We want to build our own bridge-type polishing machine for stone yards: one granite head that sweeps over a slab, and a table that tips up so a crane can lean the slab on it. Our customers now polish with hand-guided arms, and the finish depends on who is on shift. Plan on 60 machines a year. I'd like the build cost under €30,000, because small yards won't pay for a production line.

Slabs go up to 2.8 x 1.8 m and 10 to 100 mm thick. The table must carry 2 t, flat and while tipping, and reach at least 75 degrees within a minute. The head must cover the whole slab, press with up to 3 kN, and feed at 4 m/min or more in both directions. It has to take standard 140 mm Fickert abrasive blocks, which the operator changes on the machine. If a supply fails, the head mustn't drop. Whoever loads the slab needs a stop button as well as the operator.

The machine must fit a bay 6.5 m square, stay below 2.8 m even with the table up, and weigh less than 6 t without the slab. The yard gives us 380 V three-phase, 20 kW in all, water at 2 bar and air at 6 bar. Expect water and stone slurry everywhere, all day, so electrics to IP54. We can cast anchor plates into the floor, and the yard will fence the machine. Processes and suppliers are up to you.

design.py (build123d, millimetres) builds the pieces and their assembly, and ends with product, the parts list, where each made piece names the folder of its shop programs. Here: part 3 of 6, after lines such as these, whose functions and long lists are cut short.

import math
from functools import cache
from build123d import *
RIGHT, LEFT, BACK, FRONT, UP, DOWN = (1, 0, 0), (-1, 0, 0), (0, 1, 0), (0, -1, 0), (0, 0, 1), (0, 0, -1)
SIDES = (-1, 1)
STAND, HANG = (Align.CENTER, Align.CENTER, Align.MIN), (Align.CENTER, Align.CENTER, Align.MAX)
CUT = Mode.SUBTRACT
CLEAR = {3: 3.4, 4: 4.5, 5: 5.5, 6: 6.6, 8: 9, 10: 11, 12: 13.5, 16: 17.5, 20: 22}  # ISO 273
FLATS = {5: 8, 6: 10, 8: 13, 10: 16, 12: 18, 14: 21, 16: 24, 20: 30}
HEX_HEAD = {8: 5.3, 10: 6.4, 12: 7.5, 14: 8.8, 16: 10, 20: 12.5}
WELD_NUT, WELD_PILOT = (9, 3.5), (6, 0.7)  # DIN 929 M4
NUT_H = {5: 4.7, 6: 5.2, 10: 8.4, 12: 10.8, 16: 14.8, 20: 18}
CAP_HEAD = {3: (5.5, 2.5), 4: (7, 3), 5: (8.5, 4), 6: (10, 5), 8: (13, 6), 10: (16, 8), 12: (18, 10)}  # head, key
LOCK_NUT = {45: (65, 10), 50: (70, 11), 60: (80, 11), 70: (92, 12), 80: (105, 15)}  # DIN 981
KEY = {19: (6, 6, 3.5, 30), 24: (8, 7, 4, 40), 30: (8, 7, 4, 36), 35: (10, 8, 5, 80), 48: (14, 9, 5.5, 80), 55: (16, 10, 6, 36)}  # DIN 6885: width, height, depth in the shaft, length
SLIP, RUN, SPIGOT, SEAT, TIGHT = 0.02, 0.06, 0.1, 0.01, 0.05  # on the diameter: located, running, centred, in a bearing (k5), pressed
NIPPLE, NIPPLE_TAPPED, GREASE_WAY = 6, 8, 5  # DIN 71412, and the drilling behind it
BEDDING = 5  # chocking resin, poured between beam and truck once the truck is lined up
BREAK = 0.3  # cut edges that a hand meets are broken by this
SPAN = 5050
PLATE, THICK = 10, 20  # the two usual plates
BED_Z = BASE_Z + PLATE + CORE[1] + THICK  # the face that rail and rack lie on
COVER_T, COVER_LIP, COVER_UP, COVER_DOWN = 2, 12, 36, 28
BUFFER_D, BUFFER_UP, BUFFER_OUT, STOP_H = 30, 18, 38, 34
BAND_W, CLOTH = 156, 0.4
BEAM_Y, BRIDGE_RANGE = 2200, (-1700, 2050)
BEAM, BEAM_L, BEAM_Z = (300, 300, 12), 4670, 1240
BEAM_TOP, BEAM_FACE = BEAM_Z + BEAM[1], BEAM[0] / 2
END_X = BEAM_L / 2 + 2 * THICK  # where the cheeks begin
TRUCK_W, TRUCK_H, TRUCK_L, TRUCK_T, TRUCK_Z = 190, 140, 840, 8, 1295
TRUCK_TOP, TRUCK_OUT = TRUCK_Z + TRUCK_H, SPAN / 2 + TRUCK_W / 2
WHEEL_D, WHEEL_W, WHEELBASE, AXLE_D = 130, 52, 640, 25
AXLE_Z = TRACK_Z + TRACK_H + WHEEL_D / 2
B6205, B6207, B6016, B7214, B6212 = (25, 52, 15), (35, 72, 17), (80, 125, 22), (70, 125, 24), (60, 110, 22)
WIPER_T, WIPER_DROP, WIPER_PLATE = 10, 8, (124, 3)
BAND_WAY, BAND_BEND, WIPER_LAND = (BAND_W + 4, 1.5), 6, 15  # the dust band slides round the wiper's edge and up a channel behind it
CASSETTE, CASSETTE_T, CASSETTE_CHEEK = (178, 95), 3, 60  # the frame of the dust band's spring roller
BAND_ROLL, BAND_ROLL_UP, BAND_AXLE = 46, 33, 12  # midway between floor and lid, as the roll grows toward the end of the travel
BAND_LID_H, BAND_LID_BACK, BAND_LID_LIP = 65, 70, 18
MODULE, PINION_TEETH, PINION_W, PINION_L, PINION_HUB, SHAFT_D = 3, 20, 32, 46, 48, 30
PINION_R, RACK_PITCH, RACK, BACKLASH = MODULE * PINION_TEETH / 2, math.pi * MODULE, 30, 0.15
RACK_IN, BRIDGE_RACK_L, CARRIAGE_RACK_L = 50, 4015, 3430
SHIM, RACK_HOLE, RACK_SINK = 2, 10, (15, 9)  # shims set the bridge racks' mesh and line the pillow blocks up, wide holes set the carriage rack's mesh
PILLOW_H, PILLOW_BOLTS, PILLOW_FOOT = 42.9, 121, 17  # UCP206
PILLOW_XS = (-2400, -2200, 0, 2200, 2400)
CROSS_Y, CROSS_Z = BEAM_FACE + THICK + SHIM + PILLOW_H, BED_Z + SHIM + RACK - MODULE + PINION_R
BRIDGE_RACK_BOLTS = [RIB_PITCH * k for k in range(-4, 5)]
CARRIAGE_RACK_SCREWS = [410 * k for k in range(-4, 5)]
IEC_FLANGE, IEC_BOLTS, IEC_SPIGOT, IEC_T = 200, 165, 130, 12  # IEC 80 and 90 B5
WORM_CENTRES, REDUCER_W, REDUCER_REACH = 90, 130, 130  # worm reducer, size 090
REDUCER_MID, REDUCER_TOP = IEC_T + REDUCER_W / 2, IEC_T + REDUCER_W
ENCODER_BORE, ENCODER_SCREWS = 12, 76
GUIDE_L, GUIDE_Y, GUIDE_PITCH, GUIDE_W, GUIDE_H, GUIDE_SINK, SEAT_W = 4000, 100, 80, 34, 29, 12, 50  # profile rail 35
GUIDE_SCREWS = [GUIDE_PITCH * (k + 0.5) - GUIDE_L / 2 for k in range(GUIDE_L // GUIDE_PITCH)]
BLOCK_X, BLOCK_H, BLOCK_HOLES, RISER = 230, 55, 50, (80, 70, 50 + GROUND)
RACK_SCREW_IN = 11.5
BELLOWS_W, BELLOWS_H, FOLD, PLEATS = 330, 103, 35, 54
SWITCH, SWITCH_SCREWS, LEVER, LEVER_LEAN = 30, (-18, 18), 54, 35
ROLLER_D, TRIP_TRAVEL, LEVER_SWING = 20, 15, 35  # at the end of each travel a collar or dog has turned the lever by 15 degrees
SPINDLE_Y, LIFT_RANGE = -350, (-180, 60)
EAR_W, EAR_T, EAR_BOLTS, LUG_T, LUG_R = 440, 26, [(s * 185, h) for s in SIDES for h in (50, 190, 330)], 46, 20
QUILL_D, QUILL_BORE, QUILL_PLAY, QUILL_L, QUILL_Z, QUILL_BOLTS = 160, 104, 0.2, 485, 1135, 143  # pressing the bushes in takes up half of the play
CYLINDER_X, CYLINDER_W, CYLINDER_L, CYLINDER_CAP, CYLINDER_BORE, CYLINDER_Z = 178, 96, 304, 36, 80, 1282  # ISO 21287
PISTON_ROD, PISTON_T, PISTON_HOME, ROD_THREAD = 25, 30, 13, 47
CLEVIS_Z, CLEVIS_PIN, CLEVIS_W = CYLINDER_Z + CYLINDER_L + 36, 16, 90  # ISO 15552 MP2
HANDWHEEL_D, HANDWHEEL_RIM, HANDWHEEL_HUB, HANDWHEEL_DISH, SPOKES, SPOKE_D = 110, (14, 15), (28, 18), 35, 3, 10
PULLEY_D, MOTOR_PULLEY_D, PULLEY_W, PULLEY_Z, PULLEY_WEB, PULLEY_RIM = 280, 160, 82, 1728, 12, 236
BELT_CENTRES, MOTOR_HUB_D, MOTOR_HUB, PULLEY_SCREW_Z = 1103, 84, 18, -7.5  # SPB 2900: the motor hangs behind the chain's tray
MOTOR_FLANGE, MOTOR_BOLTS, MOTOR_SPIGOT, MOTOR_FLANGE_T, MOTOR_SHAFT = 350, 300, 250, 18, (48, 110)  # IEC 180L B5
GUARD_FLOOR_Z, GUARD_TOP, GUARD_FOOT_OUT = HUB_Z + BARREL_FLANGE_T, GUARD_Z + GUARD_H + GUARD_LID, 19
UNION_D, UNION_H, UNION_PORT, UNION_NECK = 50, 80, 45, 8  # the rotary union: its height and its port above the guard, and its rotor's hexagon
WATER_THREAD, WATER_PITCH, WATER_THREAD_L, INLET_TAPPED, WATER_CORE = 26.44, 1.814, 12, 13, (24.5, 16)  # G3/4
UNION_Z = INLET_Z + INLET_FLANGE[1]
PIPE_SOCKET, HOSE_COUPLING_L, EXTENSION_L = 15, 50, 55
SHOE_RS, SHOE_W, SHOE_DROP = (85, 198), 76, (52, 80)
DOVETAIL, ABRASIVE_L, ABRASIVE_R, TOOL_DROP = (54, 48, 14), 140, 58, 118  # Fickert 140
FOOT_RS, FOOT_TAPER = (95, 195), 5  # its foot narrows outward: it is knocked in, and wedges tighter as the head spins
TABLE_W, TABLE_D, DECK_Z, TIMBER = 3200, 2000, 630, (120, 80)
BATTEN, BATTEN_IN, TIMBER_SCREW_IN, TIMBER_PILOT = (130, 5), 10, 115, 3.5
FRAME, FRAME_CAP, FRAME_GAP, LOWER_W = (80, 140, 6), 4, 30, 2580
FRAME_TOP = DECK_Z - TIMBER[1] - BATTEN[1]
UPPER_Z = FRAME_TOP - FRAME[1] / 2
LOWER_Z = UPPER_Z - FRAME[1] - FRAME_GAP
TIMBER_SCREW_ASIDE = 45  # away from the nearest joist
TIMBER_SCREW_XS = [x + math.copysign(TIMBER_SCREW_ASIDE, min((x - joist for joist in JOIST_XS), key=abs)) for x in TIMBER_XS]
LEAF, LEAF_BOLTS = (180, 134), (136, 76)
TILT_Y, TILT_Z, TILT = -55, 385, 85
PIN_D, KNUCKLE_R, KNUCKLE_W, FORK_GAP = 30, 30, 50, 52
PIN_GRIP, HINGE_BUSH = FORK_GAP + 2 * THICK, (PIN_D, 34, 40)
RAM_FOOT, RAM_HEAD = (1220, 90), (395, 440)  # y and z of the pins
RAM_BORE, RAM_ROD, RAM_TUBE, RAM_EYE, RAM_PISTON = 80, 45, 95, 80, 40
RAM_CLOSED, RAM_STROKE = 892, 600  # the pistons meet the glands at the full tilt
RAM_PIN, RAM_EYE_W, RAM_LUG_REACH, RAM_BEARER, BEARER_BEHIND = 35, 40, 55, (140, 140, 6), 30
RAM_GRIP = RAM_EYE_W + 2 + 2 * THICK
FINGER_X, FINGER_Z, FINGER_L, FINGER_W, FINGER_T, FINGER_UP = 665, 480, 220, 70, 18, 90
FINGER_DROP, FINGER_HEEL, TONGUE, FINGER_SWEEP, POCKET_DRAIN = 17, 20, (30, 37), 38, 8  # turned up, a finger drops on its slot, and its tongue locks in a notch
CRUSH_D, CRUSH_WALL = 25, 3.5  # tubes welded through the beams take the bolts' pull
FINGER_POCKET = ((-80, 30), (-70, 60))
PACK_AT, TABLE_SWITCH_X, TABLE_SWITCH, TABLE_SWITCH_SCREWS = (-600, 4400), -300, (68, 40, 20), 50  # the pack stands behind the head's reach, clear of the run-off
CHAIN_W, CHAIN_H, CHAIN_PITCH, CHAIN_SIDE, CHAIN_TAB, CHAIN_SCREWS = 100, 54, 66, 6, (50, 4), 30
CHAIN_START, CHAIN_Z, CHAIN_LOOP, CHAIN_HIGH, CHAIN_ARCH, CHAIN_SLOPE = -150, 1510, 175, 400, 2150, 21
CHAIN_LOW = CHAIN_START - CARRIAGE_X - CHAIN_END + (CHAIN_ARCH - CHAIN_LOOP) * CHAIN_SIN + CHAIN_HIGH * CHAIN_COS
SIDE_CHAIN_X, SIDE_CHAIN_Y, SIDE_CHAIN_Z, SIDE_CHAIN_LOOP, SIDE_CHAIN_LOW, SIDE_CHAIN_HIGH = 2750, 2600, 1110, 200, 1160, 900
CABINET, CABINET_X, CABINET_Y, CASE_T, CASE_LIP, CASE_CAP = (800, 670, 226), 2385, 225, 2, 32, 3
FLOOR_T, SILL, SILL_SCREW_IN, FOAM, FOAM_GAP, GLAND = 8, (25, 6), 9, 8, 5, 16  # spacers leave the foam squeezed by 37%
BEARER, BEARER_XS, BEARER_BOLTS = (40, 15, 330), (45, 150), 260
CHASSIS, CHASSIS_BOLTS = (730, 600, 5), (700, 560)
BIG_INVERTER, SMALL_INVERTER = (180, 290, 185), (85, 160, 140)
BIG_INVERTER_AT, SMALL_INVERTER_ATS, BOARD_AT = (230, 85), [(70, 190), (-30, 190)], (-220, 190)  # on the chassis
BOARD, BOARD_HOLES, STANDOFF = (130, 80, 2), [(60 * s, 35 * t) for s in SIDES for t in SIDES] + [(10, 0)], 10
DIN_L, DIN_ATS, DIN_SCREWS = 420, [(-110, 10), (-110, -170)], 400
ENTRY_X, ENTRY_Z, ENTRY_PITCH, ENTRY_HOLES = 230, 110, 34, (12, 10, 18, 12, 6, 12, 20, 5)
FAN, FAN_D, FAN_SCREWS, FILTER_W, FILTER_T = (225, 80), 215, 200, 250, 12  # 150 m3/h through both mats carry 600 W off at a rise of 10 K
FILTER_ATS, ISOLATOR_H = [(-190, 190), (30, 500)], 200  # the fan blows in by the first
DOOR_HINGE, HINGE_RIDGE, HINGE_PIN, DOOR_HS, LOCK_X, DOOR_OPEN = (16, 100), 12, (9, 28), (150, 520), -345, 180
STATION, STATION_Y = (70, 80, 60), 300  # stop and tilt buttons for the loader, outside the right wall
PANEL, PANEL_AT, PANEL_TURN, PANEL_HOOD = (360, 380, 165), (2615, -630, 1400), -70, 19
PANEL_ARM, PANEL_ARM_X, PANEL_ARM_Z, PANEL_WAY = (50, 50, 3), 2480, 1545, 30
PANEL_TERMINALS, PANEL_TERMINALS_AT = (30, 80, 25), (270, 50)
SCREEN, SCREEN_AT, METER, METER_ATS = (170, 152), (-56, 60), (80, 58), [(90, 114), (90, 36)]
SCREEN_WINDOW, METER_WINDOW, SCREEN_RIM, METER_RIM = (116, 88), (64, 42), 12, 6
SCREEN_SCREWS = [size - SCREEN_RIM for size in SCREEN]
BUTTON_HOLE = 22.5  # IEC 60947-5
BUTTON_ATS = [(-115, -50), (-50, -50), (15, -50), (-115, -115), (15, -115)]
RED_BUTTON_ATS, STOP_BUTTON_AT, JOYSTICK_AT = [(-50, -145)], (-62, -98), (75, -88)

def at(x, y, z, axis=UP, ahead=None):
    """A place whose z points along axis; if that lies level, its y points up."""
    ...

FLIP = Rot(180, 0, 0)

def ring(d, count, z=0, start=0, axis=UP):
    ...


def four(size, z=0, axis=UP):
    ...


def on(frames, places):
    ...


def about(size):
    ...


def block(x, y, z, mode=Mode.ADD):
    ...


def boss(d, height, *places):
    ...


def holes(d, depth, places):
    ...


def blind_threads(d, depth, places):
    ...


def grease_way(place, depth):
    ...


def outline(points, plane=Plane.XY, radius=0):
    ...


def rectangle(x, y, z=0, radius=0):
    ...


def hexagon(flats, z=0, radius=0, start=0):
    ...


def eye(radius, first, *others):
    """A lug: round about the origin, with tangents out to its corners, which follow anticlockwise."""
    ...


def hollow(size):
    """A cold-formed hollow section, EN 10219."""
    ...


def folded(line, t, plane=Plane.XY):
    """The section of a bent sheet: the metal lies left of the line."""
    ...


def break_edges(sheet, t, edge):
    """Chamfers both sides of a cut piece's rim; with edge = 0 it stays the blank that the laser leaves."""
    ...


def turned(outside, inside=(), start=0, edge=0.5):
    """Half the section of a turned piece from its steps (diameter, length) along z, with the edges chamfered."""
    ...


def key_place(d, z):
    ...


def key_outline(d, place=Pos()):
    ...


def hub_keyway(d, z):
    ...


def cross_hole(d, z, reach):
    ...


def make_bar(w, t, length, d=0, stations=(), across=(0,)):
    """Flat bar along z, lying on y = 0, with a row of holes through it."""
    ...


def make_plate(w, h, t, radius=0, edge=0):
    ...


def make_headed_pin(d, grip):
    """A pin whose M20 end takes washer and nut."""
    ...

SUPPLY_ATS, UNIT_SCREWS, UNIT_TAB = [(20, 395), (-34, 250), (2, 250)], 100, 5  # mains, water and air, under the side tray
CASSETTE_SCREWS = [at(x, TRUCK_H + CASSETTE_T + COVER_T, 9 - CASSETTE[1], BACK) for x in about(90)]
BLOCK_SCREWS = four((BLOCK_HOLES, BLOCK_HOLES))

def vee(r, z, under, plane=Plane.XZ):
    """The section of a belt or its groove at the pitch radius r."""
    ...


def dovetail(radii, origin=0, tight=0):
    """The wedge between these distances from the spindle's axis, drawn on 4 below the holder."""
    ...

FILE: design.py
def make_edge_batten():
    return make_bar(*BATTEN, TABLE_W, CLEAR[5], sorted({s * x for x in TIMBER_SCREW_XS for s in SIDES}), [TIMBER_SCREW_IN - BATTEN_IN - BATTEN[0] / 2])


def make_middle_batten():
    return make_bar(FRAME[0], BATTEN[1], TABLE_W)


def make_timber():
    with BuildPart() as timber:
        extrude(rectangle(about(TIMBER[0] - 1), (0, TIMBER[1])), TABLE_D / 2, both=True)
        holes(TIMBER_PILOT, 46, [at(TIMBER_SCREW_ASIDE, 0, z, FRONT) for z in about(TABLE_D - 2 * TIMBER_SCREW_IN)])
    return timber.part


def make_hinge_leaf():
    with BuildPart() as leaf:
        extrude(rectangle(about(LEAF[0]), about(LEAF[1]), radius=12), THICK)
        holes(CLEAR[16], THICK, four(LEAF_BOLTS, THICK))
    return leaf.part


def make_lug(radius, corners, t, hole):
    with BuildPart() as lug:
        extrude(eye(radius, *corners), t / 2, both=True)
        holes(hole, t, [Pos(0, 0, t / 2)])
    return lug.part


def make_hinge_knuckle():
    face, top = -TILT_Y - THICK, UPPER_Z + LEAF[1] / 2 - 10 - TILT_Z
    return make_lug(KNUCKLE_R, [(face, UPPER_Z - LEAF[1] / 2 - TILT_Z), (face, top), (face - 15, top)], KNUCKLE_W, HINGE_BUSH[1])


def make_hinge_cheek():
    face, low = -TILT_Y - THICK, LOWER_Z - LEAF[1] / 2 + 10 - TILT_Z
    return make_lug(KNUCKLE_R, [(face - 12, low), (face, low), (face, LOWER_Z + LEAF[1] / 2 - TILT_Z)], THICK, PIN_D)


def make_head_lug():
    top = FRAME_TOP - RAM_HEAD[1] - 12
    return make_lug(RAM_EYE / 2, [(20 - RAM_LUG_REACH, top), (-RAM_LUG_REACH, top), (-RAM_LUG_REACH, -25)], THICK, RAM_PIN)


def make_foot_lug():
    w, under = RAM_BEARER[0] / 2 + 0.2, LOWER_Z - FRAME[1] / 2 - RAM_FOOT[1]
    half = [(w + 22, under), (w + 22, under + 120), (w, under + 120), (w, under)]
    return make_lug(RAM_EYE / 2, [(BEARER_BEHIND - s * x, y) for s in SIDES for x, y in half[::-s]], THICK, RAM_PIN)


PIN_NIPPLE, PIN_FEED = at(0, 0, -8, DOWN), 3


def pin_feed(grip):
    return PIN_NIPPLE, grip / 2 + 12


def make_greased_pin(d, grip):
    with BuildPart() as pin:
        add(make_headed_pin(d - 0.1, grip))
        grease_way(*pin_feed(grip))
        cross_hole(PIN_FEED, grip / 2, d)
    return pin.part


def make_table_pin():
    return make_greased_pin(PIN_D, PIN_GRIP)


def make_ram_pin():
    return make_greased_pin(RAM_PIN, RAM_GRIP)


def pocket_blank():
    (inner, outer), (low, top), r, room = *FINGER_POCKET, FINGER_W / 2, FINGER_SWEEP
    w, floor = TONGUE[0] / 2 + 0.4, -TONGUE[1] - FINGER_DROP - 2
    notch = [(w, -room), (w, floor), (-w, floor), (-w, -room)]
    with BuildPart() as blank:
        extrude(outline([(inner, low), (outer + 60, low), (outer + 60, -r), (outer + 8, -r), (outer + 8, -room), *notch, (-room, -room), (-room, 25), (-r, 25), (-r, top), (inner, top)]), THICK / 2, both=True)
    return blank.part


def make_finger_pocket():
    with BuildPart() as pocket:
        add(pocket_blank())
        holes(POCKET_DRAIN, THICK, [at(0, FINGER_POCKET[1][0], 0, FRONT)])
    return pocket.part


def make_finger_cover():
    with BuildPart() as cover:
        extrude(rectangle(*FINGER_POCKET, radius=5), THICK / 2, both=True)
        holes(CLEAR[16], THICK, [Pos(0, 0, THICK / 2)])
    return cover.part


def make_slab_finger():
    with BuildPart() as finger:
        with BuildSketch():
            Circle(TONGUE[1])
            for s in SIDES:
                add(rectangle((-FINGER_W, -FINGER_HEEL), (s * TONGUE[0] / 2, s * FINGER_W), radius=1.5), mode=CUT)
            Rectangle(2 * FINGER_W, FINGER_W, mode=Mode.INTERSECT)
            add(rectangle((0, FINGER_L), about(FINGER_W), radius=3))
            with Locations((FINGER_DROP / 2, 0)):
                SlotCenterToCenter(FINGER_DROP, CRUSH_D + 0.4, mode=CUT)
        extrude(amount=FINGER_T / 2, both=True)
    return finger.part


# ======== Cabinet and panel: x across, y up, z from the back to the open face
def case_section(size):
    w, d = size[0] / 2, size[2]
    return folded([(CASE_LIP - w, d), (-w, d), (-w, 0), (w, 0), (w, d), (w - CASE_LIP, d)], CASE_T, Plane.XZ.offset(CASE_CAP - size[1]))


def sills(size):
    """The bars along the top and the bottom of the opening, flush with the lips."""
    return [at(0, size[1] / 2 + s * (size[1] / 2 - CASE_CAP - SILL[0] / 2), size[2] - SILL[1], (s, 0, 0)) for s in SIDES]


def sill_screws(size, xs):
    return [Pos(x, s * (size[1] / 2 - CASE_CAP - SILL_SCREW_IN)) for s in SIDES for x in xs]


def make_sill(size, d=0, xs=()):
    return make_bar(*SILL, size[0] - 2 * CASE_LIP, d, xs, [SILL[0] / 2 - SILL_SCREW_IN])


def make_cabinet_sill():
    return make_sill(CABINET)


def make_panel_sill():
    return make_sill(PANEL, 4, [0])


CABINET_SIDE = at(CABINET[0] / 2, 0, CABINET[2] / 2, RIGHT, DOWN)  # the side toward the rear
CABINET_BOLTS = [at(u - CABINET_Y, CASE_CAP, z, BACK) for z in BEARER_XS for u in about(BEARER_BOLTS)]
DOOR_HINGES = [at(CABINET[0] / 2 + HINGE_RIDGE, h, -HINGE_RIDGE, BACK) for h in DOOR_HS]
DOOR_LOCKS = [Pos(LOCK_X, h, CASE_CAP) for h in DOOR_HS]
FACE_SIDES = [Pos(x, y) for x in about(PANEL[0] - 30) for y in (-165, 0, 165)]
FACE_SCREWS = FACE_SIDES + sill_screws(PANEL, [0])
FLOOR_EARTH, DOOR_EARTH, CHASSIS_EARTH = at(0, CASE_CAP, 100, BACK), at(330, 130, 0, DOWN, LEFT), at(200, -220, 0, UP, FRONT)
ENTRY_L, PANEL_CABLE_HOLE = ENTRY_PITCH * len(ENTRY_HOLES), at(-CABINET_Y, CASE_CAP, PANEL_ARM_X - CABINET_X, BACK)


def make_cabinet_shell():
    with BuildPart() as shell:
        extrude(case_section(CABINET), CABINET[1] - 2 * CASE_CAP)
        holes(BUTTON_HOLE, CASE_T, [CABINET_SIDE * Pos(0, ISOLATOR_H)])
    return shell.part


def make_cabinet_roof(edge=BREAK):
    return make_plate(CABINET[0], CABINET[2], CASE_CAP, 4, edge)

def make_cabinet_floor(edge=BREAK):
    with BuildPart() as floor:
        block(about(CABINET[0]), (CASE_CAP - FLOOR_T, CASE_CAP), (0, CABINET[2]))
        fillet(floor.edges().filter_by(Axis.Y), 4)
        break_edges(floor, FLOOR_T, edge)
        holes(CLEAR[8], FLOOR_T, CABINET_BOLTS)
        holes(GLAND, FLOOR_T, [PANEL_CABLE_HOLE])
        holes(CLEAR[6], FLOOR_T, [FLOOR_EARTH])
        block((ENTRY_X - ENTRY_L / 2, ENTRY_X + ENTRY_L / 2), about(2 * FLOOR_T), (ENTRY_Z - 16, ENTRY_Z + 16), CUT)
        holes(5, FLOOR_T, [at(ENTRY_X + u, CASE_CAP, ENTRY_Z, BACK) for u in about(ENTRY_L + 24)])
    return floor.part


def make_cabinet_door(edge=BREAK):
    vents = [Pos(*p, CASE_CAP) for p in FILTER_ATS]
    with BuildPart() as door:
        extrude(rectangle((-CABINET[0] / 2, CABINET[0] / 2 + 2 * HINGE_RIDGE), (0, CABINET[1]), radius=4), CASE_CAP)  # wide open, its edge meets the case
        break_edges(door, CASE_CAP, edge)
        holes(FAN_D, CASE_CAP, vents)
        holes(CLEAR[5], CASE_CAP, on(vents, four((FAN_SCREWS, FAN_SCREWS))))
        holes(BUTTON_HOLE, CASE_CAP, DOOR_LOCKS)
        holes(CLEAR[6], CASE_CAP, [DOOR_EARTH])
    return door.part


def make_station_pad():
    return make_bar(50, PLATE, UNIT_SCREWS + 20, 5, about(UNIT_SCREWS))


def make_bearer():
    return make_bar(*BEARER, 8, about(BEARER_BOLTS))


def make_chassis_bar():
    return make_bar(20, PLATE, CHASSIS[1], 6, about(CHASSIS_BOLTS[1]))


def inverter_screws(size, z=0):
    return four((size[0] - 20, size[1] - 14), z)


def make_chassis():
    t = CHASSIS[2]
    with BuildPart() as chassis:
        extrude(rectangle(about(CHASSIS[0]), about(CHASSIS[1]), radius=5), -t)
        holes(CLEAR[6], t, four(CHASSIS_BOLTS))
        holes(5, t, on([Pos(*BIG_INVERTER_AT)], inverter_screws(BIG_INVERTER)) + on([Pos(*p) for p in SMALL_INVERTER_ATS], inverter_screws(SMALL_INVERTER)))
        holes(5, t, on([Pos(*p) for p in DIN_ATS], ring(DIN_SCREWS, 2)))
        holes(3, t, [Pos(*BOARD_AT) * Pos(*p) for p in BOARD_HOLES])
        holes(CLEAR[6], t, [CHASSIS_EARTH])
    return chassis.part


def make_relay_board():
    with BuildPart() as board:
        extrude(rectangle(about(BOARD[0]), about(BOARD[1])), BOARD[2])
        holes(3.2, BOARD[2], [Pos(*p, BOARD[2]) for p in BOARD_HOLES])
    return board.part


PANEL_PLACE = Pos(*PANEL_AT) * Rot(0, 0, PANEL_TURN) * at(0, 0, 0, FRONT)
PANEL_CORNER = (PANEL_PLACE * Pos(-PANEL[0] / 2, 0)).position
PANEL_ARM_DEPTH = (PANEL_ARM_X - PANEL_CORNER.X) / math.sin(math.radians(PANEL_TURN))  # along the panel's side
PANEL_ARM_L = PANEL_ARM_DEPTH * math.cos(math.radians(PANEL_TURN)) - PANEL_CORNER.Y - BEAM_FACE - THICK
DOUBLER_XS = (CASE_T - PANEL[0] / 2, FLOOR_T - PANEL[0] / 2)
PANEL_GLANDS = [at(DOUBLER_XS[1], PANEL_ARM_Z - PANEL_AT[2], PANEL_ARM_DEPTH, RIGHT)] + [at(-PANEL[0] / 2, h, 125, LEFT) for h in (70, 100)]
TERMINAL_SEAT = at(DOUBLER_XS[1], *PANEL_TERMINALS_AT, RIGHT, DOWN)


def make_panel_doubler():
    """Stiffens the side that hangs on the arm, and carries the glands."""
    with BuildPart() as doubler:
        block(DOUBLER_XS, (6, PANEL[1] - 6), (8, PANEL[2] - 15))
        holes(GLAND, FLOOR_T, PANEL_GLANDS)
        holes(5, FLOOR_T, on([TERMINAL_SEAT], ring(UNIT_SCREWS, 2, 0, 90)))
    return doubler.part


def make_panel_arm():
    with BuildPart() as arm:
        extrude(hollow(PANEL_ARM), PANEL_ARM_L + PANEL_ARM[0])
        split(bisect_by=Plane(Pos(0, 0, PANEL_ARM_L) * Rot(0, 90 + PANEL_TURN, 0)), keep=Keep.BOTTOM)
    return arm.part


def make_panel_shell():
    with BuildPart() as shell:
        extrude(case_section(PANEL), PANEL[1] - 2 * CASE_CAP)
        holes(PANEL_WAY, CASE_T, [at(-PANEL[0] / 2, PANEL_ARM_Z - PANEL_AT[2], PANEL_ARM_DEPTH, LEFT)])
        holes(GLAND + 0.6, CASE_T, PANEL_GLANDS[1:])
        holes(WELD_PILOT[0], CASE_T, on([Pos(0, PANEL[1] / 2, PANEL[2])], FACE_SIDES))
    return shell.part


def make_panel_cap(edge=BREAK):
    return make_plate(PANEL[0], PANEL[2] + PANEL_HOOD, CASE_CAP, 4, edge)


def make_panel_face():
    with BuildPart() as face:
        with BuildSketch():
            RectangleRounded(PANEL[0] - 4, PANEL[1] - 2 * CASE_CAP - 2, 3)
            with Locations(SCREEN_AT):
                Rectangle(*[size - 2 * SCREEN_RIM + 0.4 for size in SCREEN], mode=CUT)
            with Locations(*METER_ATS):
                Rectangle(*[size - 2 * METER_RIM + 0.4 for size in METER], mode=CUT)
            with Locations(*BUTTON_ATS, *RED_BUTTON_ATS, STOP_BUTTON_AT, JOYSTICK_AT):
                Circle(BUTTON_HOLE / 2, mode=CUT)
        extrude(amount=-CASE_T)
        holes(CLEAR[4], CASE_T, FACE_SCREWS)
        holes(CLEAR[3], CASE_T, on([Pos(*SCREEN_AT)], four(SCREEN_SCREWS)))
    return face.part


# ======== Standard parts
def make_hex_bolt(d, length):
    with BuildPart() as bolt:
        extrude(hexagon(FLATS[d]), HEX_HEAD[d])
        Cylinder(d / 2, length, align=HANG)
    return bolt.part


def make_cap_screw(d, length):
    with BuildPart() as screw:
        boss(CAP_HEAD[d][0], d)
        Cylinder(d / 2, length, align=HANG)
        extrude(hexagon(CAP_HEAD[d][1], d), -d / 2, mode=CUT)
    return screw.part


def make_button_screw(d, length):
    with BuildPart() as screw:
        revolve(outline([(0, -length), (d / 2, -length), (d / 2, 0), (0.95 * d, 0), (0.9 * d, 0.22 * d), (0.45 * d, 0.55 * d), (0, 0.55 * d)], Plane.XZ))
        extrude(hexagon(0.6 * d, 0.2 * d), d, mode=CUT)
    return screw.part


def make_countersunk_screw(d, length, head=2.24):
    with BuildPart() as screw:
        revolve(outline([(0, -length), (d / 2, -length), (d / 2, (1 - head) * d / 2), (head * d / 2, 0), (0, 0)], Plane.XZ))
        extrude(hexagon(0.6 * d), -0.4 * d, mode=CUT)
    return screw.part


def make_tapping_screw():
    with BuildPart() as screw:
        revolve(outline([(0, -50), (0.5, -50), (2.4, -46), (2.4, 0), (4.55, 0), (4.55, 2.3), (3, 4), (0, 4)], Plane.XZ))
    return screw.part


def make_set_screw(d, length):
    with BuildPart() as screw:
        revolve(turned([(d, length)], start=-length, edge=d / 6))
        extrude(hexagon(d / 2), -d / 2, mode=CUT)
    return screw.part


def make_nut(d):
    with BuildPart() as nut:
        extrude(hexagon(FLATS[d]), NUT_H[d])
        holes(d, NUT_H[d], [Pos(0, 0, NUT_H[d])])
    return nut.part


def make_nyloc_nut(d):
    with BuildPart() as nut:
        add(make_nut(d))
        revolve(outline([(d / 2, NUT_H[d]), (0.47 * FLATS[d], NUT_H[d]), (0.4 * FLATS[d], NUT_H[d] + 0.3 * d), (d / 2, NUT_H[d] + 0.3 * d)], Plane.XZ))
    return nut.part


def make_weld_nut():
    with BuildPart() as nut:
        extrude(hexagon(WELD_NUT[0], start=30), WELD_NUT[1])
        boss(*WELD_PILOT, FLIP)
        Cylinder(2, 12, mode=CUT)
    return nut.part


def make_ring(bore, d, length):
    with BuildPart() as piece:
        boss(d, length)
        holes(bore, length, [Pos(0, 0, length)])
    return piece.part


def make_spring_pin(d, length):
    with BuildPart() as pin:
        add(make_ring(0.6 * d, d, length))
        block(about(0.12 * d), (0, d), (0, length), CUT)
    return pin.part


def make_pin(d, length, start=0):
    with BuildPart() as pin:
        revolve(turned([(d, length)], start=start))
    return pin.part


def make_pull_dowel(d, length):
    """m6, with a tapped hole by which it is drawn out."""
    with BuildPart() as dowel:
        add(make_pin(d + SEAT, length))
        holes(0.55 * d, d, [Pos(0, 0, length)])
    return dowel.part


def make_nipple():
    with BuildPart() as nipple:
        revolve(turned([(NIPPLE, 8.5), (4.5, 3.5), (6.5, 4)], start=-5.5, edge=0.6))
        extrude(hexagon(7), 3)
    return nipple.part


def make_nipple_extension():
    with BuildPart() as extension:
        extrude(hexagon(9), EXTENSION_L)
        boss(NIPPLE, 6, FLIP)
        holes(NIPPLE, NIPPLE_TAPPED, [Pos(0, 0, EXTENSION_L)])
        holes(3, EXTENSION_L + 6, [Pos(0, 0, EXTENSION_L)])
    return extension.part


def make_key(d):
    with BuildPart() as key:
        extrude(key_outline(d), KEY[d][1])
    return key.part


def make_lock_nut(d):
    with BuildPart() as nut:
        add(make_ring(d, *LOCK_NUT[d]))
        with PolarLocations(LOCK_NUT[d][0] / 2, 4):
            Box(6, 7, LOCK_NUT[d][1], align=STAND, mode=CUT)
    return nut.part


def make_bearing_ring(size, outer):
    r, depth, w, gap = size[0] / 2, (size[1] - size[0]) / 2, size[2], 0.03 * outer
    seat, shoulder = (r + depth, r + 0.68 * depth) if outer else (r, r + 0.32 * depth)
    half = [(seat, 0), (shoulder, 0), (shoulder, 0.06 * w), (r + depth / 2 + gap, 0.06 * w), (r + depth / 2 + gap, 0.3 * w - gap), (r + 0.75 * depth + gap, 0.4 * w - gap)]
    with BuildPart() as race:
        revolve(outline(half + [(x, w - z) for x, z in half[::-1]], Plane.XZ))
    return race.part


def make_lip_seal(size):
    r, rim, w = size[0] / 2, size[1] / 2 + 0.15, size[2]
    with BuildPart() as seal:
        revolve(outline([(r + 0.6, 0), (rim, 0), (rim, w), (rim - 1.5, w), (rim - 1.5, 2), (r + 2, 2), (r + 2, 0.8 * w), (r - 0.2, 0.8 * w), (r - 0.2, 0.6 * w)], Plane.XZ))
    return seal.part


def make_rod_seal(size):
    """A U-cup with its lips toward z = 0."""
    r, rim, w = size[0] / 2, size[1] / 2, size[2]
    with BuildPart() as seal:
        revolve(outline([(r - 0.2, 0), (r + 1.3, 0), ((r + rim) / 2, w / 2), (rim - 1.3, 0), (rim + 0.2, 0), (rim, w), (r + 0.1, w)], Plane.XZ))
    return seal.part


def make_o_ring(bore, cord):
    with BuildPart() as seal:
        Torus((bore + cord) / 2, cord / 2)
    return seal.part


def make_buffer():
    with BuildPart() as buffer:
        revolve(turned([(8, 18), (BUFFER_D, BUFFER_D)], start=-18, edge=1))
    return buffer.part


# ======== Bought units
def make_pillow_block():
    with BuildPart() as housing:
        extrude(rectangle(about(48), about(165), radius=14), PILLOW_FOOT)
        block(about(31), about(82), (0, PILLOW_H))
        boss(82, 31, at(-15.5, 0, PILLOW_H, RIGHT))
        holes(42.06, 31, [at(15.5, 0, PILLOW_H, RIGHT)])
        holes(48.06, 8.1, [at(4.05, 0, PILLOW_H, RIGHT)])
        with BuildSketch():
            with GridLocations(1, PILLOW_BOLTS, 1, 2):
                SlotOverall(21, 17, rotation=90)
        extrude(amount=PILLOW_FOOT, mode=CUT)
    return housing.part


def make_pillow_ring():
    with BuildPart() as race:
        revolve(turned([(42, 9), (48, 8), (42, 22)], [(SHAFT_D, 39)], -13))
        holes(6, 21, [RING_SCREW])
    return race.part


def rack_side(length):
    """The side of a rack along z, with a gap at its middle."""
    slope, half, last = math.tan(math.radians(20)), RACK_PITCH / 4, round(length / 2 / RACK_PITCH)
    gap = [(RACK, -half - MODULE * slope), (RACK - 2.25 * MODULE, 1.25 * MODULE * slope - half)]
    gap += [(y, -z) for y, z in gap[::-1]]
    teeth = [(y, z + k * RACK_PITCH) for k in range(-last, last + 1) for y, z in gap][2:-2]
    return outline([(0, -length / 2), (gap[1][0], -length / 2), *teeth, (gap[1][0], length / 2), (0, length / 2)], Plane.YZ.offset(-RACK / 2))


RACK_TAPPED = [at(0, 0, z, FRONT) for z in BRIDGE_RACK_BOLTS]


def make_bridge_rack():
    with BuildPart() as rack:
        extrude(rack_side(BRIDGE_RACK_L), RACK)
        blind_threads(8, 15, RACK_TAPPED)
    return rack.part


def make_carriage_rack():
    with BuildPart() as rack:
        extrude(rack_side(CARRIAGE_RACK_L), RACK)
        with Locations(*[at(RACK / 2, RACK_SCREW_IN, z, RIGHT) for z in CARRIAGE_RACK_SCREWS]):
            CounterBoreHole(RACK_HOLE / 2, RACK_SINK[0] / 2, RACK_SINK[1], RACK)
    return rack.part


def guide_section(play):
    half = [(GUIDE_W / 2, 0), (GUIDE_W / 2, 13), (12.5, 17), (12.5, 20), (GUIDE_W / 2, 23), (GUIDE_W / 2, GUIDE_H + play)]
    return outline([(x + play, z) for x, z in half] + [(-x - play, z) for x, z in half[::-1]], Plane.YZ)


def make_guide_rail():
    with BuildPart() as rail:
        extrude(guide_section(0), GUIDE_L / 2, both=True)
        with Locations(*[(x, 0, GUIDE_H) for x in GUIDE_SCREWS]):
            CounterBoreHole(CLEAR[8] / 2, 7, GUIDE_SINK, GUIDE_H)
    return rail.part


def make_guide_block():
    with BuildPart() as slider:
        block(about(RISER[0]), about(RISER[1]), (7.5, BLOCK_H))
        block(about(112), about(68), (7.5, BLOCK_H - 2))
        extrude(guide_section(0.04), 60, both=True, mode=CUT)
        holes(8, 12, on([Pos(0, 0, BLOCK_H)], BLOCK_SCREWS))
    return slider.part


HUB_SCREW, RING_SCREW = at(0, -10, 42, FRONT), at(0, 21, 21, BACK)
WORM = at(-WORM_CENTRES, REDUCER_REACH, REDUCER_MID, BACK)  # the motor's flange on the reducer


def make_reducer_case():
    with BuildPart() as case:
        extrude(rectangle((-120, 103), about(196), IEC_T + 14, 40), REDUCER_W - 28)
        fillet(case.edges().filter_by(Plane.XY), 14)
        for z in (-26, -9, 9, 26):
            extrude(rectangle((-60, 107), about(206), REDUCER_MID + z - 2.5, 44), 5)  # cooling ribs
        boss(IEC_FLANGE, IEC_T)
        boss(140, REDUCER_TOP)
        boss(84, 2 * REDUCER_REACH - 22, WORM * FLIP)
        boss(IEC_FLANGE, IEC_T, WORM * FLIP)
        holes(50.06, REDUCER_TOP, [Pos(0, 0, REDUCER_TOP)])
        holes(150, 40.2, [Pos(0, 0, REDUCER_MID + 20.1)])
        holes(36.06, 40, [WORM])
        holes(40.06, 2 * REDUCER_REACH - 80, [WORM * Pos(0, 0, -40)])
        holes(IEC_SPIGOT, 5, [WORM])
        holes(58, 5, [WORM * Pos(0, 0, 27 - 2 * REDUCER_REACH)])
        holes(10, IEC_T, on([FLIP, WORM], ring(IEC_BOLTS, 4, 0, 45)))
        holes(4, 10, ring(ENCODER_SCREWS, 2, REDUCER_TOP))
    return case.part


def make_reducer_wheel():
    with BuildPart() as wheel:
        revolve(turned([(50, REDUCER_MID - 20), (2 * WORM_CENTRES - 41, 40), (50, REDUCER_W / 2 - 21)], [(B6207[0], REDUCER_TOP - 1)]))
        hub_keyway(B6207[0], (0, REDUCER_TOP))
    return wheel.part


def make_reducer_worm(d):
    with BuildPart() as worm:
        revolve(turned([(40, 2 * REDUCER_REACH - 80.2), (36, 34)], start=40.1 - 2 * REDUCER_REACH))
        holes(d, 60, [Pos()])
        hub_keyway(d, (-60, 0))
    return worm.part


def finned_body(d, z, count):
    with BuildSketch() as sketch:
        Circle(0.44 * d)
        with PolarLocations(0.45 * d, count):
            Rectangle(0.1 * d, 0.02 * d)
    return Pos(0, 0, z) * sketch.sketch


def make_travel_motor(d, length, shaft, box=1):
    """Flange on z = 0, body toward +z, terminal box toward +y (box = 1) or -y."""
    with BuildPart() as motor:
        revolve(turned([(IEC_SPIGOT, 3.5), (IEC_FLANGE, IEC_T), (128, 36), (0.96 * d, 16)], start=-3.5, edge=1))
        extrude(finned_body(d, 64, 28), length - 64 - 0.45 * d)
        block(about(96), sorted((box * 0.3 * d, box * (d / 2 + 36))), (66, 160))
        holes(shaft + RUN, 180, [Pos(0, 0, -3.5) * FLIP])
        holes(0.5 * d + 1, 80.2, [Pos(0, 0, 150.1)])
        holes(CLEAR[10], IEC_T, ring(IEC_BOLTS, 4, IEC_T, 45))
    return motor.part


def make_motor_cowl(d):
    with BuildPart() as cowl:
        Cylinder(d / 2, 0.45 * d, align=HANG)
        fillet(cowl.edges().group_by(Axis.Z)[-1], 0.07 * d)
        holes(0.86 * d, d, [Pos(0, 0, -3)])
        with PolarLocations(0.26 * d, 12):
            Box(0.22 * d, 0.05 * d, 8, mode=CUT)
    return cowl.part


def make_travel_rotor(d, shaft):
    out = KEY[shaft][3] + 10
    with BuildPart() as rotor:
        revolve(turned([(shaft, out + 70), (0.5 * d, 80), (shaft, 14)], start=-out))
        extrude(key_outline(shaft, key_place(shaft, -out / 2 - 2)), KEY[shaft][1])
    return rotor.part


def make_main_motor():
    with BuildPart() as motor:
        revolve(turned([(346, 30), (240, 62), (MOTOR_FLANGE, MOTOR_FLANGE_T), (MOTOR_SPIGOT, 5)], start=-110, edge=2))
        extrude(finned_body(MAIN_MOTOR[0], -110, 36), 110 + 0.45 * MAIN_MOTOR[0] - MAIN_MOTOR[1])
        block(about(170), (120, 262), (-310, -140))
        holes(MOTOR_SHAFT[0] + RUN, 450, [Pos(0, 0, 5)])
        holes(181, 260.2, [Pos(0, 0, -139.9)])
        holes(19, MOTOR_FLANGE_T, ring(MOTOR_BOLTS, 4, 0, 45))
    return motor.part


MAIN_MOTOR, BRIDGE_MOTOR, CARRIAGE_MOTOR = (360, 620), (190, 325, 24), (156, 237, 19)  # diameter, length, shaft


def make_main_rotor():
    d, out = MOTOR_SHAFT
    with BuildPart() as rotor:
        revolve(turned([(d, 40), (180, 260), (d, 140 + out)], start=-440, edge=1))
        extrude(key_outline(d, key_place(d, out - 43)), KEY[d][1])
    return rotor.part


def make_encoder():
    with BuildPart() as encoder:
        boss(58, 38)
        extrude(rectangle(about(ENCODER_SCREWS + 14), about(16), radius=4), 2)
        holes(20.06, 38, [Pos(0, 0, 38)])
        holes(CLEAR[4], 2, ring(ENCODER_SCREWS, 2, 2))
    return encoder.part


def make_encoder_hub():
    with BuildPart() as hub:
        add(make_ring(ENCODER_BORE, 20, 47))
        holes(4, 10, [HUB_SCREW])
    return hub.part


LEVER_PIVOT = Pos(0, 0, SWITCH - 4)


def make_limit_switch():
    with BuildPart() as switch:
        extrude(rectangle(about(SWITCH - 4), about(56), radius=3), SWITCH)
        block(about(SWITCH), about(5.4), (SWITCH - 10, SWITCH), CUT)
        cross_hole(5.1, LEVER_PIVOT.position.Z, 8)
        holes(CLEAR[5], SWITCH, [Pos(0, y, SWITCH) for y in SWITCH_SCREWS])
    return switch.part


def make_switch_lever():
    with BuildPart() as lever:
        block(about(8), about(5), (-4, LEVER))
        boss(5, 15, at(0, -7.5, 0, BACK))
        boss(ROLLER_D, 10, at(0, -5, LEVER, BACK))
    return lever.part


def make_table_switch():
    with BuildPart() as switch:
        add(make_plate(*TABLE_SWITCH, 3))
        holes(CLEAR[5], TABLE_SWITCH[2], ring(TABLE_SWITCH_SCREWS, 2, TABLE_SWITCH[2]))
    return switch.part


TIE_SCREWS, REED = four((72, 72)), at(0, CYLINDER_W / 2, -PISTON_HOME - PISTON_T / 2, BACK)  # on the tail, level with the piston when the head is up
REED_SCREW, REED_TAPPED = Pos(12, 0), 7
BARREL_ENDS = [Pos(0, 0, CYLINDER_CAP) * FLIP, Pos(0, 0, CYLINDER_L - CYLINDER_CAP)]


def make_cylinder_barrel():
    with BuildPart() as barrel:
        extrude(rectangle(about(CYLINDER_W - 6), about(CYLINDER_W - 6), CYLINDER_CAP, 10), CYLINDER_L - 2 * CYLINDER_CAP)
        holes(CYLINDER_BORE, CYLINDER_L, [Pos(0, 0, CYLINDER_L)])
        with GridLocations(44, CYLINDER_W - 6, 2, 2):
            Box(5, 6, CYLINDER_L, align=STAND, mode=CUT)
        holes(8, 20, on(BARREL_ENDS, TIE_SCREWS))
    return barrel.part


def make_cylinder_nose():
    with BuildPart() as cap:
        extrude(rectangle(about(CYLINDER_W), about(CYLINDER_W), radius=10), CYLINDER_CAP)
        boss(45, 22, FLIP)
        holes(CYLINDER_BORE, CYLINDER_CAP - 12, [Pos(0, 0, CYLINDER_CAP)])
        holes(PISTON_ROD + RUN, 60, [Pos(0, 0, CYLINDER_CAP)])
        with Locations(*on([FLIP], TIE_SCREWS)):
            CounterBoreHole(CLEAR[8] / 2, 7, 9, CYLINDER_CAP)
    return cap.part


def make_cylinder_tail():
    pin = CLEVIS_Z - CYLINDER_Z - CYLINDER_L
    with BuildPart() as cap:
        block(about(32), about(CLEVIS_W), (0, pin))
        boss(32, CLEVIS_W, at(0, -CLEVIS_W / 2, pin, BACK))
        block(about(40), about(LUG_T + 4), (0, 2 * pin), CUT)
        extrude(rectangle(about(CLEVIS_W + 3), about(CLEVIS_W + 3), radius=10), 11)
        holes(14, 11, on([Pos(0, 0, 11)], TIE_SCREWS))
        extrude(rectangle(about(CYLINDER_W), about(CYLINDER_W), radius=10), -CYLINDER_CAP)
        holes(CYLINDER_BORE, CYLINDER_CAP, [Pos(0, 0, -12)])
        cross_hole(CLEVIS_PIN, pin, CLEVIS_W)
        with Locations(*TIE_SCREWS):
            CounterBoreHole(CLEAR[8] / 2, 7, 9, CYLINDER_CAP)
        holes(3, REED_TAPPED, [REED * REED_SCREW])
    return cap.part


def make_cylinder_rod():
    length = CYLINDER_Z + CYLINDER_L - PISTON_HOME - PISTON_T - LIFT_RANGE[1] - QUILL_Z
    with BuildPart() as rod:
        revolve(turned([(16, ROD_THREAD), (PISTON_ROD, length), (CYLINDER_BORE - RUN, PISTON_T)], start=-ROD_THREAD))
    return rod.part


def make_reed_switch():
    with BuildPart() as switch:
        extrude(rectangle((7, 28), about(28), radius=2), 6)
        holes(CLEAR[3], 6, [REED_SCREW * Pos(0, 0, 6)])
    return switch.part


def make_clevis_pin():
    with BuildPart() as pin:
        revolve(turned([(CLEVIS_PIN - RUN, 4), (12, 1.35), (CLEVIS_PIN - RUN, CLEVIS_W + 0.3), (22, 4)], start=-CLEVIS_W - 5.65, edge=0.1))
    return pin.part


def make_clevis_clip():
    with BuildPart() as clip:
        add(make_ring(12, 23, 1.3))
        block(about(10.5), (-12, 0), (0, 1.3), CUT)
    return clip.part


def make_handwheel():
    """Dished, with a round rim."""
    root, rim = Vector(0, (SPOKE_D - HANDWHEEL_HUB[0]) / 2, 7), Vector(0, (HANDWHEEL_RIM[0] - HANDWHEEL_D) / 2, HANDWHEEL_DISH)
    with BuildPart() as wheel:
        revolve(turned([HANDWHEEL_HUB], edge=1))
        boss(SPOKE_D, (rim - root).length, *on(ring(0, SPOKES), [at(*root, tuple(rim - root))]))
        with BuildSketch(Plane.XZ):
            with Locations((-rim.Y, HANDWHEEL_DISH)):
                SlotOverall(*HANDWHEEL_RIM[::-1], rotation=90)
        revolve()
        holes(12, HANDWHEEL_HUB[1], [Pos(0, 0, HANDWHEEL_HUB[1])])
    return wheel.part


def make_tabbed_box(w, h, depth):
    """A unit with a fixing tab at each end."""
    with BuildPart() as unit:
        extrude(rectangle(about(w), about(h), radius=5), depth)
        extrude(rectangle(about(20), about(UNIT_SCREWS + 16), radius=4), UNIT_TAB)
        holes(CLEAR[5], UNIT_TAB, ring(UNIT_SCREWS, 2, UNIT_TAB, 90))
    return unit.part


def make_air_set():
    with BuildPart() as unit:
        add(make_tabbed_box(64, 80, 62))
        boss(36, 40, *[at(s * 24, 40, 40, BACK) for s in SIDES])  # regulator knobs
        boss(34, 44, at(-24, -40, 40, FRONT))  # filter bowl
        boss(28, 16, *[Pos(s * 16, 20, 62) for s in SIDES])  # gauges
    return unit.part


UNION_MOUTH = at(0, UNION_D / 2, GUARD_TOP + UNION_PORT - UNION_Z, BACK)


def make_union_case():
    length, port = GUARD_TOP + UNION_H - UNION_Z - UNION_NECK, UNION_MOUTH.position.Z - UNION_NECK
    with BuildPart() as case:
        revolve(turned([(UNION_D, length - 14), (UNION_D - 16, 14)], [(30 + RUN, 34), (18, port - 24), (0, length - port - 10)], UNION_NECK, 1))
        holes(WATER_THREAD, WATER_THREAD_L + 1, [UNION_MOUTH])
        holes(18, UNION_D / 2, [UNION_MOUTH])
    return case.part


def make_union_rotor():
    with BuildPart() as rotor:
        extrude(hexagon(32), UNION_NECK - 0.5)
        boss(30, UNION_NECK + 33.9)
        boss(WATER_THREAD, WATER_THREAD_L, FLIP)
        Cylinder(9, 100, mode=CUT)
    return rotor.part


def make_hose_coupling():
    with BuildPart() as coupling:
        extrude(hexagon(32), 10)
        boss(31, HOSE_COUPLING_L)
        boss(WATER_THREAD, WATER_THREAD_L, FLIP)
        Cylinder(8, 2 * HOSE_COUPLING_L, mode=CUT)
    return coupling.part


def make_belt():
    lean = math.asin((PULLEY_D - MOTOR_PULLEY_D) / 2 / BELT_CENTRES)
    big, small = [(d / 2 * math.cos(lean), y + d / 2 * math.sin(lean)) for d, y in ((PULLEY_D, 0), (MOTOR_PULLEY_D, BELT_CENTRES))]
    with BuildPart() as belt:
        with BuildLine() as path:
            Line(big, small)
            ThreePointArc(small, (0, BELT_CENTRES + MOTOR_PULLEY_D / 2), (-small[0], small[1]))
            Line((-small[0], small[1]), (-big[0], big[1]))
            ThreePointArc((-big[0], big[1]), (0, -PULLEY_D / 2), big)
        sweep(Rot(0, 0, math.degrees(lean)) * vee(PULLEY_D / 2, 0, 9.5), path.wire())
    return belt.part


def make_bellows(length):
    def fold(k):
        w, h = BELLOWS_W / 2 - k % 2 * FOLD, BELLOWS_H - k % 2 * FOLD
        half = [(w, h), (w, 0), (w - 2 * CLOTH, 0), (w - 2 * CLOTH, h - 2 * CLOTH)]
        return outline(half + [(-y, z) for y, z in half[::-1]], Plane.YZ.offset(length * k / (2 * PLEATS)))
    with BuildPart() as bellows:
        loft([fold(k) for k in range(2 * PLEATS + 1)], ruled=True)
    return bellows.part


def chain_line(low, loop, high, slope=0, arch=0):
    """A drag chain's middle line from its fixed end: the lower run, the loop and the upper run, which arches over if it rises."""
    a = math.radians(slope)
    with BuildLine() as line:
        Line((0, 0), (-low, 0))
        bend = ThreePointArc((-low, 0), (-low - loop, loop), (-low - loop * math.sin(a), loop + loop * math.cos(a)))
        run = Line(bend @ 1, bend @ 1 + (bend % 1) * high)
        if arch:
            JernArc(run @ 1, run % 1, arch, -slope)
    return line.wire()


BEAM_CHAIN_LINE = chain_line(CHAIN_LOW, CHAIN_LOOP, CHAIN_HIGH, CHAIN_SLOPE, CHAIN_ARCH)
SIDE_CHAIN_LINE = chain_line(SIDE_CHAIN_LOW, SIDE_CHAIN_LOOP, SIDE_CHAIN_HIGH)


def make_drag_chain(line):
    links, h, w = round(line.length / CHAIN_PITCH), CHAIN_H / 2, CHAIN_W / 2
    def link(k):
        return at(*line @ (k / links), UP, line % (k / links))
    tabs = [Pos(line @ end) * at(-CHAIN_TAB[0] / 2, CHAIN_TAB[1] - h, 0, BACK) for end in (0, 1)]
    with BuildPart() as side:
        sweep(Plane.YZ * rectangle((-h, h), about(CHAIN_SIDE)), line)
        holes(17, 2 * CHAIN_SIDE, [link(k) * Pos(0, 0, CHAIN_SIDE) for k in range(1, links)])
    with BuildPart() as chain:
        with Locations(*[(0, 0, s * (w - CHAIN_SIDE / 2)) for s in SIDES]):
            add(side.part)
        with Locations(*[link(k + 0.5) * Pos(0, s * (h - 4)) for k in range(1, links - 1) for s in SIDES]):
            Box(34, 4, CHAIN_W - CHAIN_SIDE)
        with Locations(*tabs):
            Box(CHAIN_TAB[0], CHAIN_W - CHAIN_SIDE, CHAIN_TAB[1] + 1, align=HANG)
        holes(CLEAR[5], 6, on(tabs, ring(CHAIN_SCREWS, 2, 0, 90)))
    return chain.part


BAND_LOW, BAND_TURN = BED_Z + COVER_UP - TRUCK_Z, (BAND_BEND - WIPER_DROP, BAND_WAY[1] + BAND_BEND)
BAND_R = BAND_TURN[0] - BAND_LOW
BAND_OUT = BAND_TURN[1] - BAND_R
BAND_AXIS = at(0, TRUCK_H + BAND_ROLL_UP, BAND_OUT - BAND_ROLL / 2, RIGHT)


def make_cassette():
    w = CASSETTE[0] / 2
    with BuildPart() as cassette:
        block((w - CASSETTE_T, w), (TRUCK_H, TRUCK_H + BAND_LID_H - COVER_T), (-CASSETTE_CHEEK, 0))
        fillet(cassette.edges().filter_by(Axis.X).group_by(Axis.Y)[-1], 6)
        block((0, w), (TRUCK_H, TRUCK_H + CASSETTE_T), (-CASSETTE[1], 0))
        mirror(about=Plane.YZ)
        holes(BAND_AXLE, 2 * w, [BAND_AXIS * Pos(0, 0, w)])
        holes(CLEAR[5], COVER_T + CASSETTE_T, CASSETTE_SCREWS)
    return cassette.part


def make_band_roller():
    """The band that is wound up, on its spring roller."""
    axle = BAND_AXLE, (CASSETTE[0] - BAND_W) / 2
    with BuildPart() as roller:
        revolve(turned([axle, (BAND_ROLL, BAND_W), axle], start=-CASSETTE[0] / 2))
    return roller.part


def make_dust_band(length):
    with BuildPart() as band:
        with BuildSketch(Plane.YZ):
            with Locations(BAND_TURN):
                Circle(BAND_R)
                Circle(BAND_R - CLOTH, mode=CUT)
                Rectangle(2 * BAND_R, 2 * BAND_R, align=Align.MAX, mode=Mode.INTERSECT)
        extrude(amount=BAND_W / 2, both=True)
        block(about(BAND_W), (BAND_LOW, BAND_LOW + CLOTH), (BAND_TURN[1], length))
        block(about(BAND_W), (BAND_TURN[0], TRUCK_H + BAND_ROLL_UP), (BAND_OUT, BAND_OUT + CLOTH))
        holes(CLEAR[5], 1, [at(s * RACK_IN, BAND_LOW + CLOTH, length - PLATE / 2, BACK) for s in SIDES])
    return band.part


def make_abrasive():
    half = [(DOVETAIL[1] / 2 - 3, -TOOL_DROP), (DOVETAIL[1] / 2, -SHOE_DROP[1] - 1)]
    with BuildPart() as stone:
        extrude(outline(half + [(-x, y) for x, y in half[::-1]]), ABRASIVE_L)
        Cylinder(TOOL_DROP - 0.1, 2 * ABRASIVE_L, mode=Mode.INTERSECT)
        add(dovetail(FOOT_RS, ABRASIVE_R, 2 * SLIP))
    return stone.part


def ram_eye(reach):
    boss(RAM_EYE, RAM_EYE_W, at(-RAM_EYE_W / 2, 0, 0, RIGHT))
    block(about(RAM_EYE_W), about(RAM_ROD - 1), sorted((0, reach)))
    holes(RAM_PIN, RAM_EYE_W, [at(RAM_EYE_W / 2, 0, 0, RIGHT)])


def make_ram_barrel():
    length, bore = RAM_CLOSED - 160, RAM_STROKE + RAM_PISTON + 2
    with BuildPart() as barrel:
        revolve(turned([(RAM_TUBE, length)], [(0, 16), (RAM_BORE, bore), (RAM_ROD + RUN, length - bore - 16)], 96, 2))
        ram_eye(96)
    return barrel.part

def make_ram_rod():
    with BuildPart() as rod:
        revolve(turned([(RAM_BORE - RUN, RAM_PISTON), (RAM_ROD, RAM_CLOSED - 202)], start=114 - RAM_CLOSED))
        ram_eye(-50)
    return rod.part


def make_power_pack():
    with BuildPart() as pack:
        extrude(rectangle(about(560), about(300), radius=15), 160)  # tank
        add(make_plate(640, 260, 6, 10))
        holes(CLEAR[12], 6, four((605, 220), 6))  # for M12 anchors
        block((-220, -40), about(120), (160, 200))
        boss(185, 300, at(-270, 0, 270, RIGHT))  # motor
        block((-165, -75), (60, 130), (225, 315))  # terminal box
        block((30, 170), about(130), (160, 340))  # pump and valves
        boss(50, 30, Pos(230, 90, 160))  # filler
    return pack.part


def make_inverter(size):
    with BuildPart() as inverter:
        block(about(size[0]), about(size[1]), (0, 4))
        block(about(size[0]), about(size[1] - 30), (0, size[2] - 6))
        block(about(62), (-10, 55), (0, size[2]))  # keypad
        holes(CLEAR[5], 4, inverter_screws(size, 4))
    return inverter.part


def make_din_rail():  # EN 60715, 35 x 7.5
    half = [(13.5, 0), (13.5, 6.5), (17.5, 6.5), (17.5, 7.5), (12.5, 7.5), (12.5, 1)]
    with BuildPart() as rail:
        extrude(outline(half + [(-y, z) for y, z in half[::-1]], Plane.YZ), DIN_L / 2, both=True)
        holes(CLEAR[5], 1, ring(DIN_SCREWS, 2, 1))
    return rail.part


def make_din_unit(w, h, depth):
    with BuildPart() as unit:
        block(about(w), about(h), (3, 0.7 * depth))
        block(about(w), about(45), (3, depth))
        block(about(w), about(35), (6.5, 7.5), CUT)
        block(about(w), about(34), (3, 7.5), CUT)  # the clip's barbs
    return unit.part


def make_fan():
    w, depth = FAN
    with BuildPart() as fan:
        extrude(rectangle(about(w), about(w), radius=10), -depth)
        holes(FAN_D, depth, [Pos()])
        Cylinder(50, depth, align=HANG)
        with Locations(*on(ring(FAN_D - 60, 7, -depth / 2), [Rot(35, 0, 0)])):
            Box(64, 50, 2)
        holes(5, 12, four((FAN_SCREWS, FAN_SCREWS)))
    return fan.part


def make_fan_guard():
    with BuildPart() as guard:
        extrude(rectangle(about(FILTER_W), about(FILTER_W), radius=8), FILTER_T)
        with GridLocations(1, 12, 1, 17):
            Box(180, 8, FILTER_T, align=STAND, mode=CUT)
        holes(CLEAR[5], FILTER_T, four((FAN_SCREWS, FAN_SCREWS), FILTER_T))
    return guard.part


def make_door_hinge(upper):
    """One half; the ridge that is welded on points to +x."""
    r, half = DOOR_HINGE[0] / 2, DOOR_HINGE[1] / 2
    with BuildPart() as hinge:
        extrude(eye(r, (HINGE_RIDGE, -2), (HINGE_RIDGE, 2)), half, dir=UP if upper else DOWN)
        if upper:
            holes(HINGE_PIN[0] + 0.2, HINGE_PIN[1] + 2, [FLIP])
        else:
            boss(*HINGE_PIN)
    return hinge.part


LOCK_L, LATCH_T = 18, 4
LATCH_SCREW = at(0, 0, -LOCK_L - LATCH_T - 0.1, DOWN)


def make_door_lock():
    with BuildPart() as lock:
        revolve(turned([(22, LOCK_L), (28, 4)], [(12 + RUN, LOCK_L), (18, 4)], -LOCK_L))
    return lock.part


def make_lock_insert():
    with BuildPart() as insert:
        revolve(turned([(12, LOCK_L + 0.2), (16, 3)], start=-LOCK_L - 0.1))
        block(about(8), about(8), (-LOCK_L - LATCH_T + 0.2, 0))
        holes(5, 10, [LATCH_SCREW])
    return insert.part


def make_door_latch():
    """The cranked tongue that draws the door onto its seal."""
    low, lip = LATCH_SCREW.position.Z, -CASE_CAP - FOAM_GAP - CASE_T
    with BuildPart() as latch:
        extrude(outline([(9, low), (9, low + LATCH_T), (-15, low + LATCH_T), (-22, lip), (-35, lip), (-35, lip - LATCH_T), (-24, lip - LATCH_T), (-17, low)], Plane.XZ), 9, both=True)
        block(about(8), about(8), (low, 0), CUT)
        for s in SIDES:  # its ramps
            extrude(outline([(s * 3, lip), (s * 9, lip - 2.5), (s * 9, lip)], Plane.YZ.offset(-35)), 16, mode=CUT)
    return latch.part


def make_station():
    with BuildPart() as station:
        add(make_tabbed_box(*STATION))
        boss(22, 12, *[Pos(x, y, STATION[2]) for x, y in ((0, 17), (-16, -23), (16, -23))])
        boss(40, 14, Pos(0, 17, STATION[2] + 12))
    return station.part


def make_control(length, front):
    """A 22 mm panel device with a threaded barrel; front: its steps (diameter, length)."""
    with BuildPart() as control:
        revolve(turned([(22, length), *front], start=-length, edge=1.2))
    return control.part


def make_isolator():
    with BuildPart() as switch:
        Cylinder(32, 60, align=HANG)
        holes(22, 20, [Pos()])
    return switch.part


def instrument(size, rim, depth, window):
    extrude(rectangle(about(size[0]), about(size[1]), radius=5), 7)
    block(about(size[0] - 2 * rim), about(size[1] - 2 * rim), (-depth, 0))
    block(about(window[0]), about(window[1]), (5, 7), CUT)


def make_screen():
    with BuildPart() as screen:
        instrument(SCREEN, SCREEN_RIM, 45, SCREEN_WINDOW)
        holes(3, 5, four(SCREEN_SCREWS, 0, DOWN))
    return screen.part


def make_meter():
    with BuildPart() as meter:
        instrument(METER, METER_RIM, 70, METER_WINDOW)
        block(about(METER[0] - 2 * METER_RIM + 1.6), about(12), (-CASE_T - 3, -CASE_T))  # barbs
        with GridLocations(METER[0] - 2 * METER_RIM - 5, 1, 2, 1):
            Box(2, 30, 70, align=HANG, mode=CUT)
    return meter.part


def make_entry_plate():
    with BuildPart() as plate:
        extrude(rectangle(about(ENTRY_L + 44), about(52), radius=6), 12)
        for k, d in enumerate(ENTRY_HOLES):
            holes(d, 12, [Pos(ENTRY_PITCH * (k + 0.5) - ENTRY_L / 2, 0, 12)])
        holes(CLEAR[5], 12, ring(ENTRY_L + 24, 2, 12))
    return plate.part


def make_gland():
    with BuildPart() as gland:
        revolve(turned([(GLAND, 8), (15, 5.5), (21, 15), (17, 4.5)], start=-8, edge=1))
        extrude(hexagon(19), 3.5)
        Cylinder(5, 60, mode=CUT)
    return gland.part


def make_earth_lug():
    with BuildPart() as lug:
        add(make_ring(6.4, 12, 1))
        block((4, 16), about(6), (0, 1))
        boss(6.4, 14.5, at(*LUG_MOUTH, LEFT))
    return lug.part


LUG_MOUTH = (26.5, 0, 3.4)


def make_foam_seal(size):
    """Strip stuck round a case's opening, at its free thickness."""
    w, h = size[0] - 2 * CASE_LIP + 2, size[1] - 2 * (CASE_CAP + SILL[0]) + 2
    with BuildPart() as seal:
        Box(w + 2 * FOAM, h + 2 * FOAM, FOAM)
        Box(w, h, FOAM, mode=CUT)
    return seal.part


def make_standoff():
    with BuildPart() as standoff:
        extrude(hexagon(5.5), STANDOFF)
        Cylinder(1.5, 6, align=HANG)
        holes(3, 7, [Pos(0, 0, STANDOFF)])
    return standoff.part


# ======== Where things stand
WALLS = [Pos(s * SPAN / 2, 0, 0) for s in SIDES]
BRIDGE = Pos(0, BEAM_Y, 0)
TRUCKS = on([BRIDGE], WALLS)
NOSES = on(TRUCKS, [at(0, e * TRUCK_L / 2, TRUCK_Z, (0, e, 0)) for e in SIDES])
BEAM_FLANGES, FLANGE_BEDS, END_WALLS = [[BRIDGE * at(s * (x + t / 2) - t / 2, 0, BEAM_Z, RIGHT) for s in SIDES]
                                        for x, t in ((BEAM_L / 2, THICK - BEDDING), (END_X - THICK - BEDDING, BEDDING), (END_X - THICK, THICK))]
WHEELS = [BRIDGE * at(s * SPAN / 2, y, AXLE_Z, (s, 0, 0)) for s in SIDES for y in about(WHEELBASE)]
WHEEL_BEARINGS = on(WHEELS, on([Pos(), FLIP], [Pos(0, 0, WHEEL_W / 2 - B6205[2])]))
CHEEKS = [BRIDGE * at(s * END_X, 0, TRUCK_TOP, (0, -s, 0)) for s in SIDES]
PILLOWS = [BRIDGE * at(x, BEAM_FACE + THICK + SHIM, CROSS_Z, BACK, LEFT if x < 0 else RIGHT) for x in PILLOW_XS]
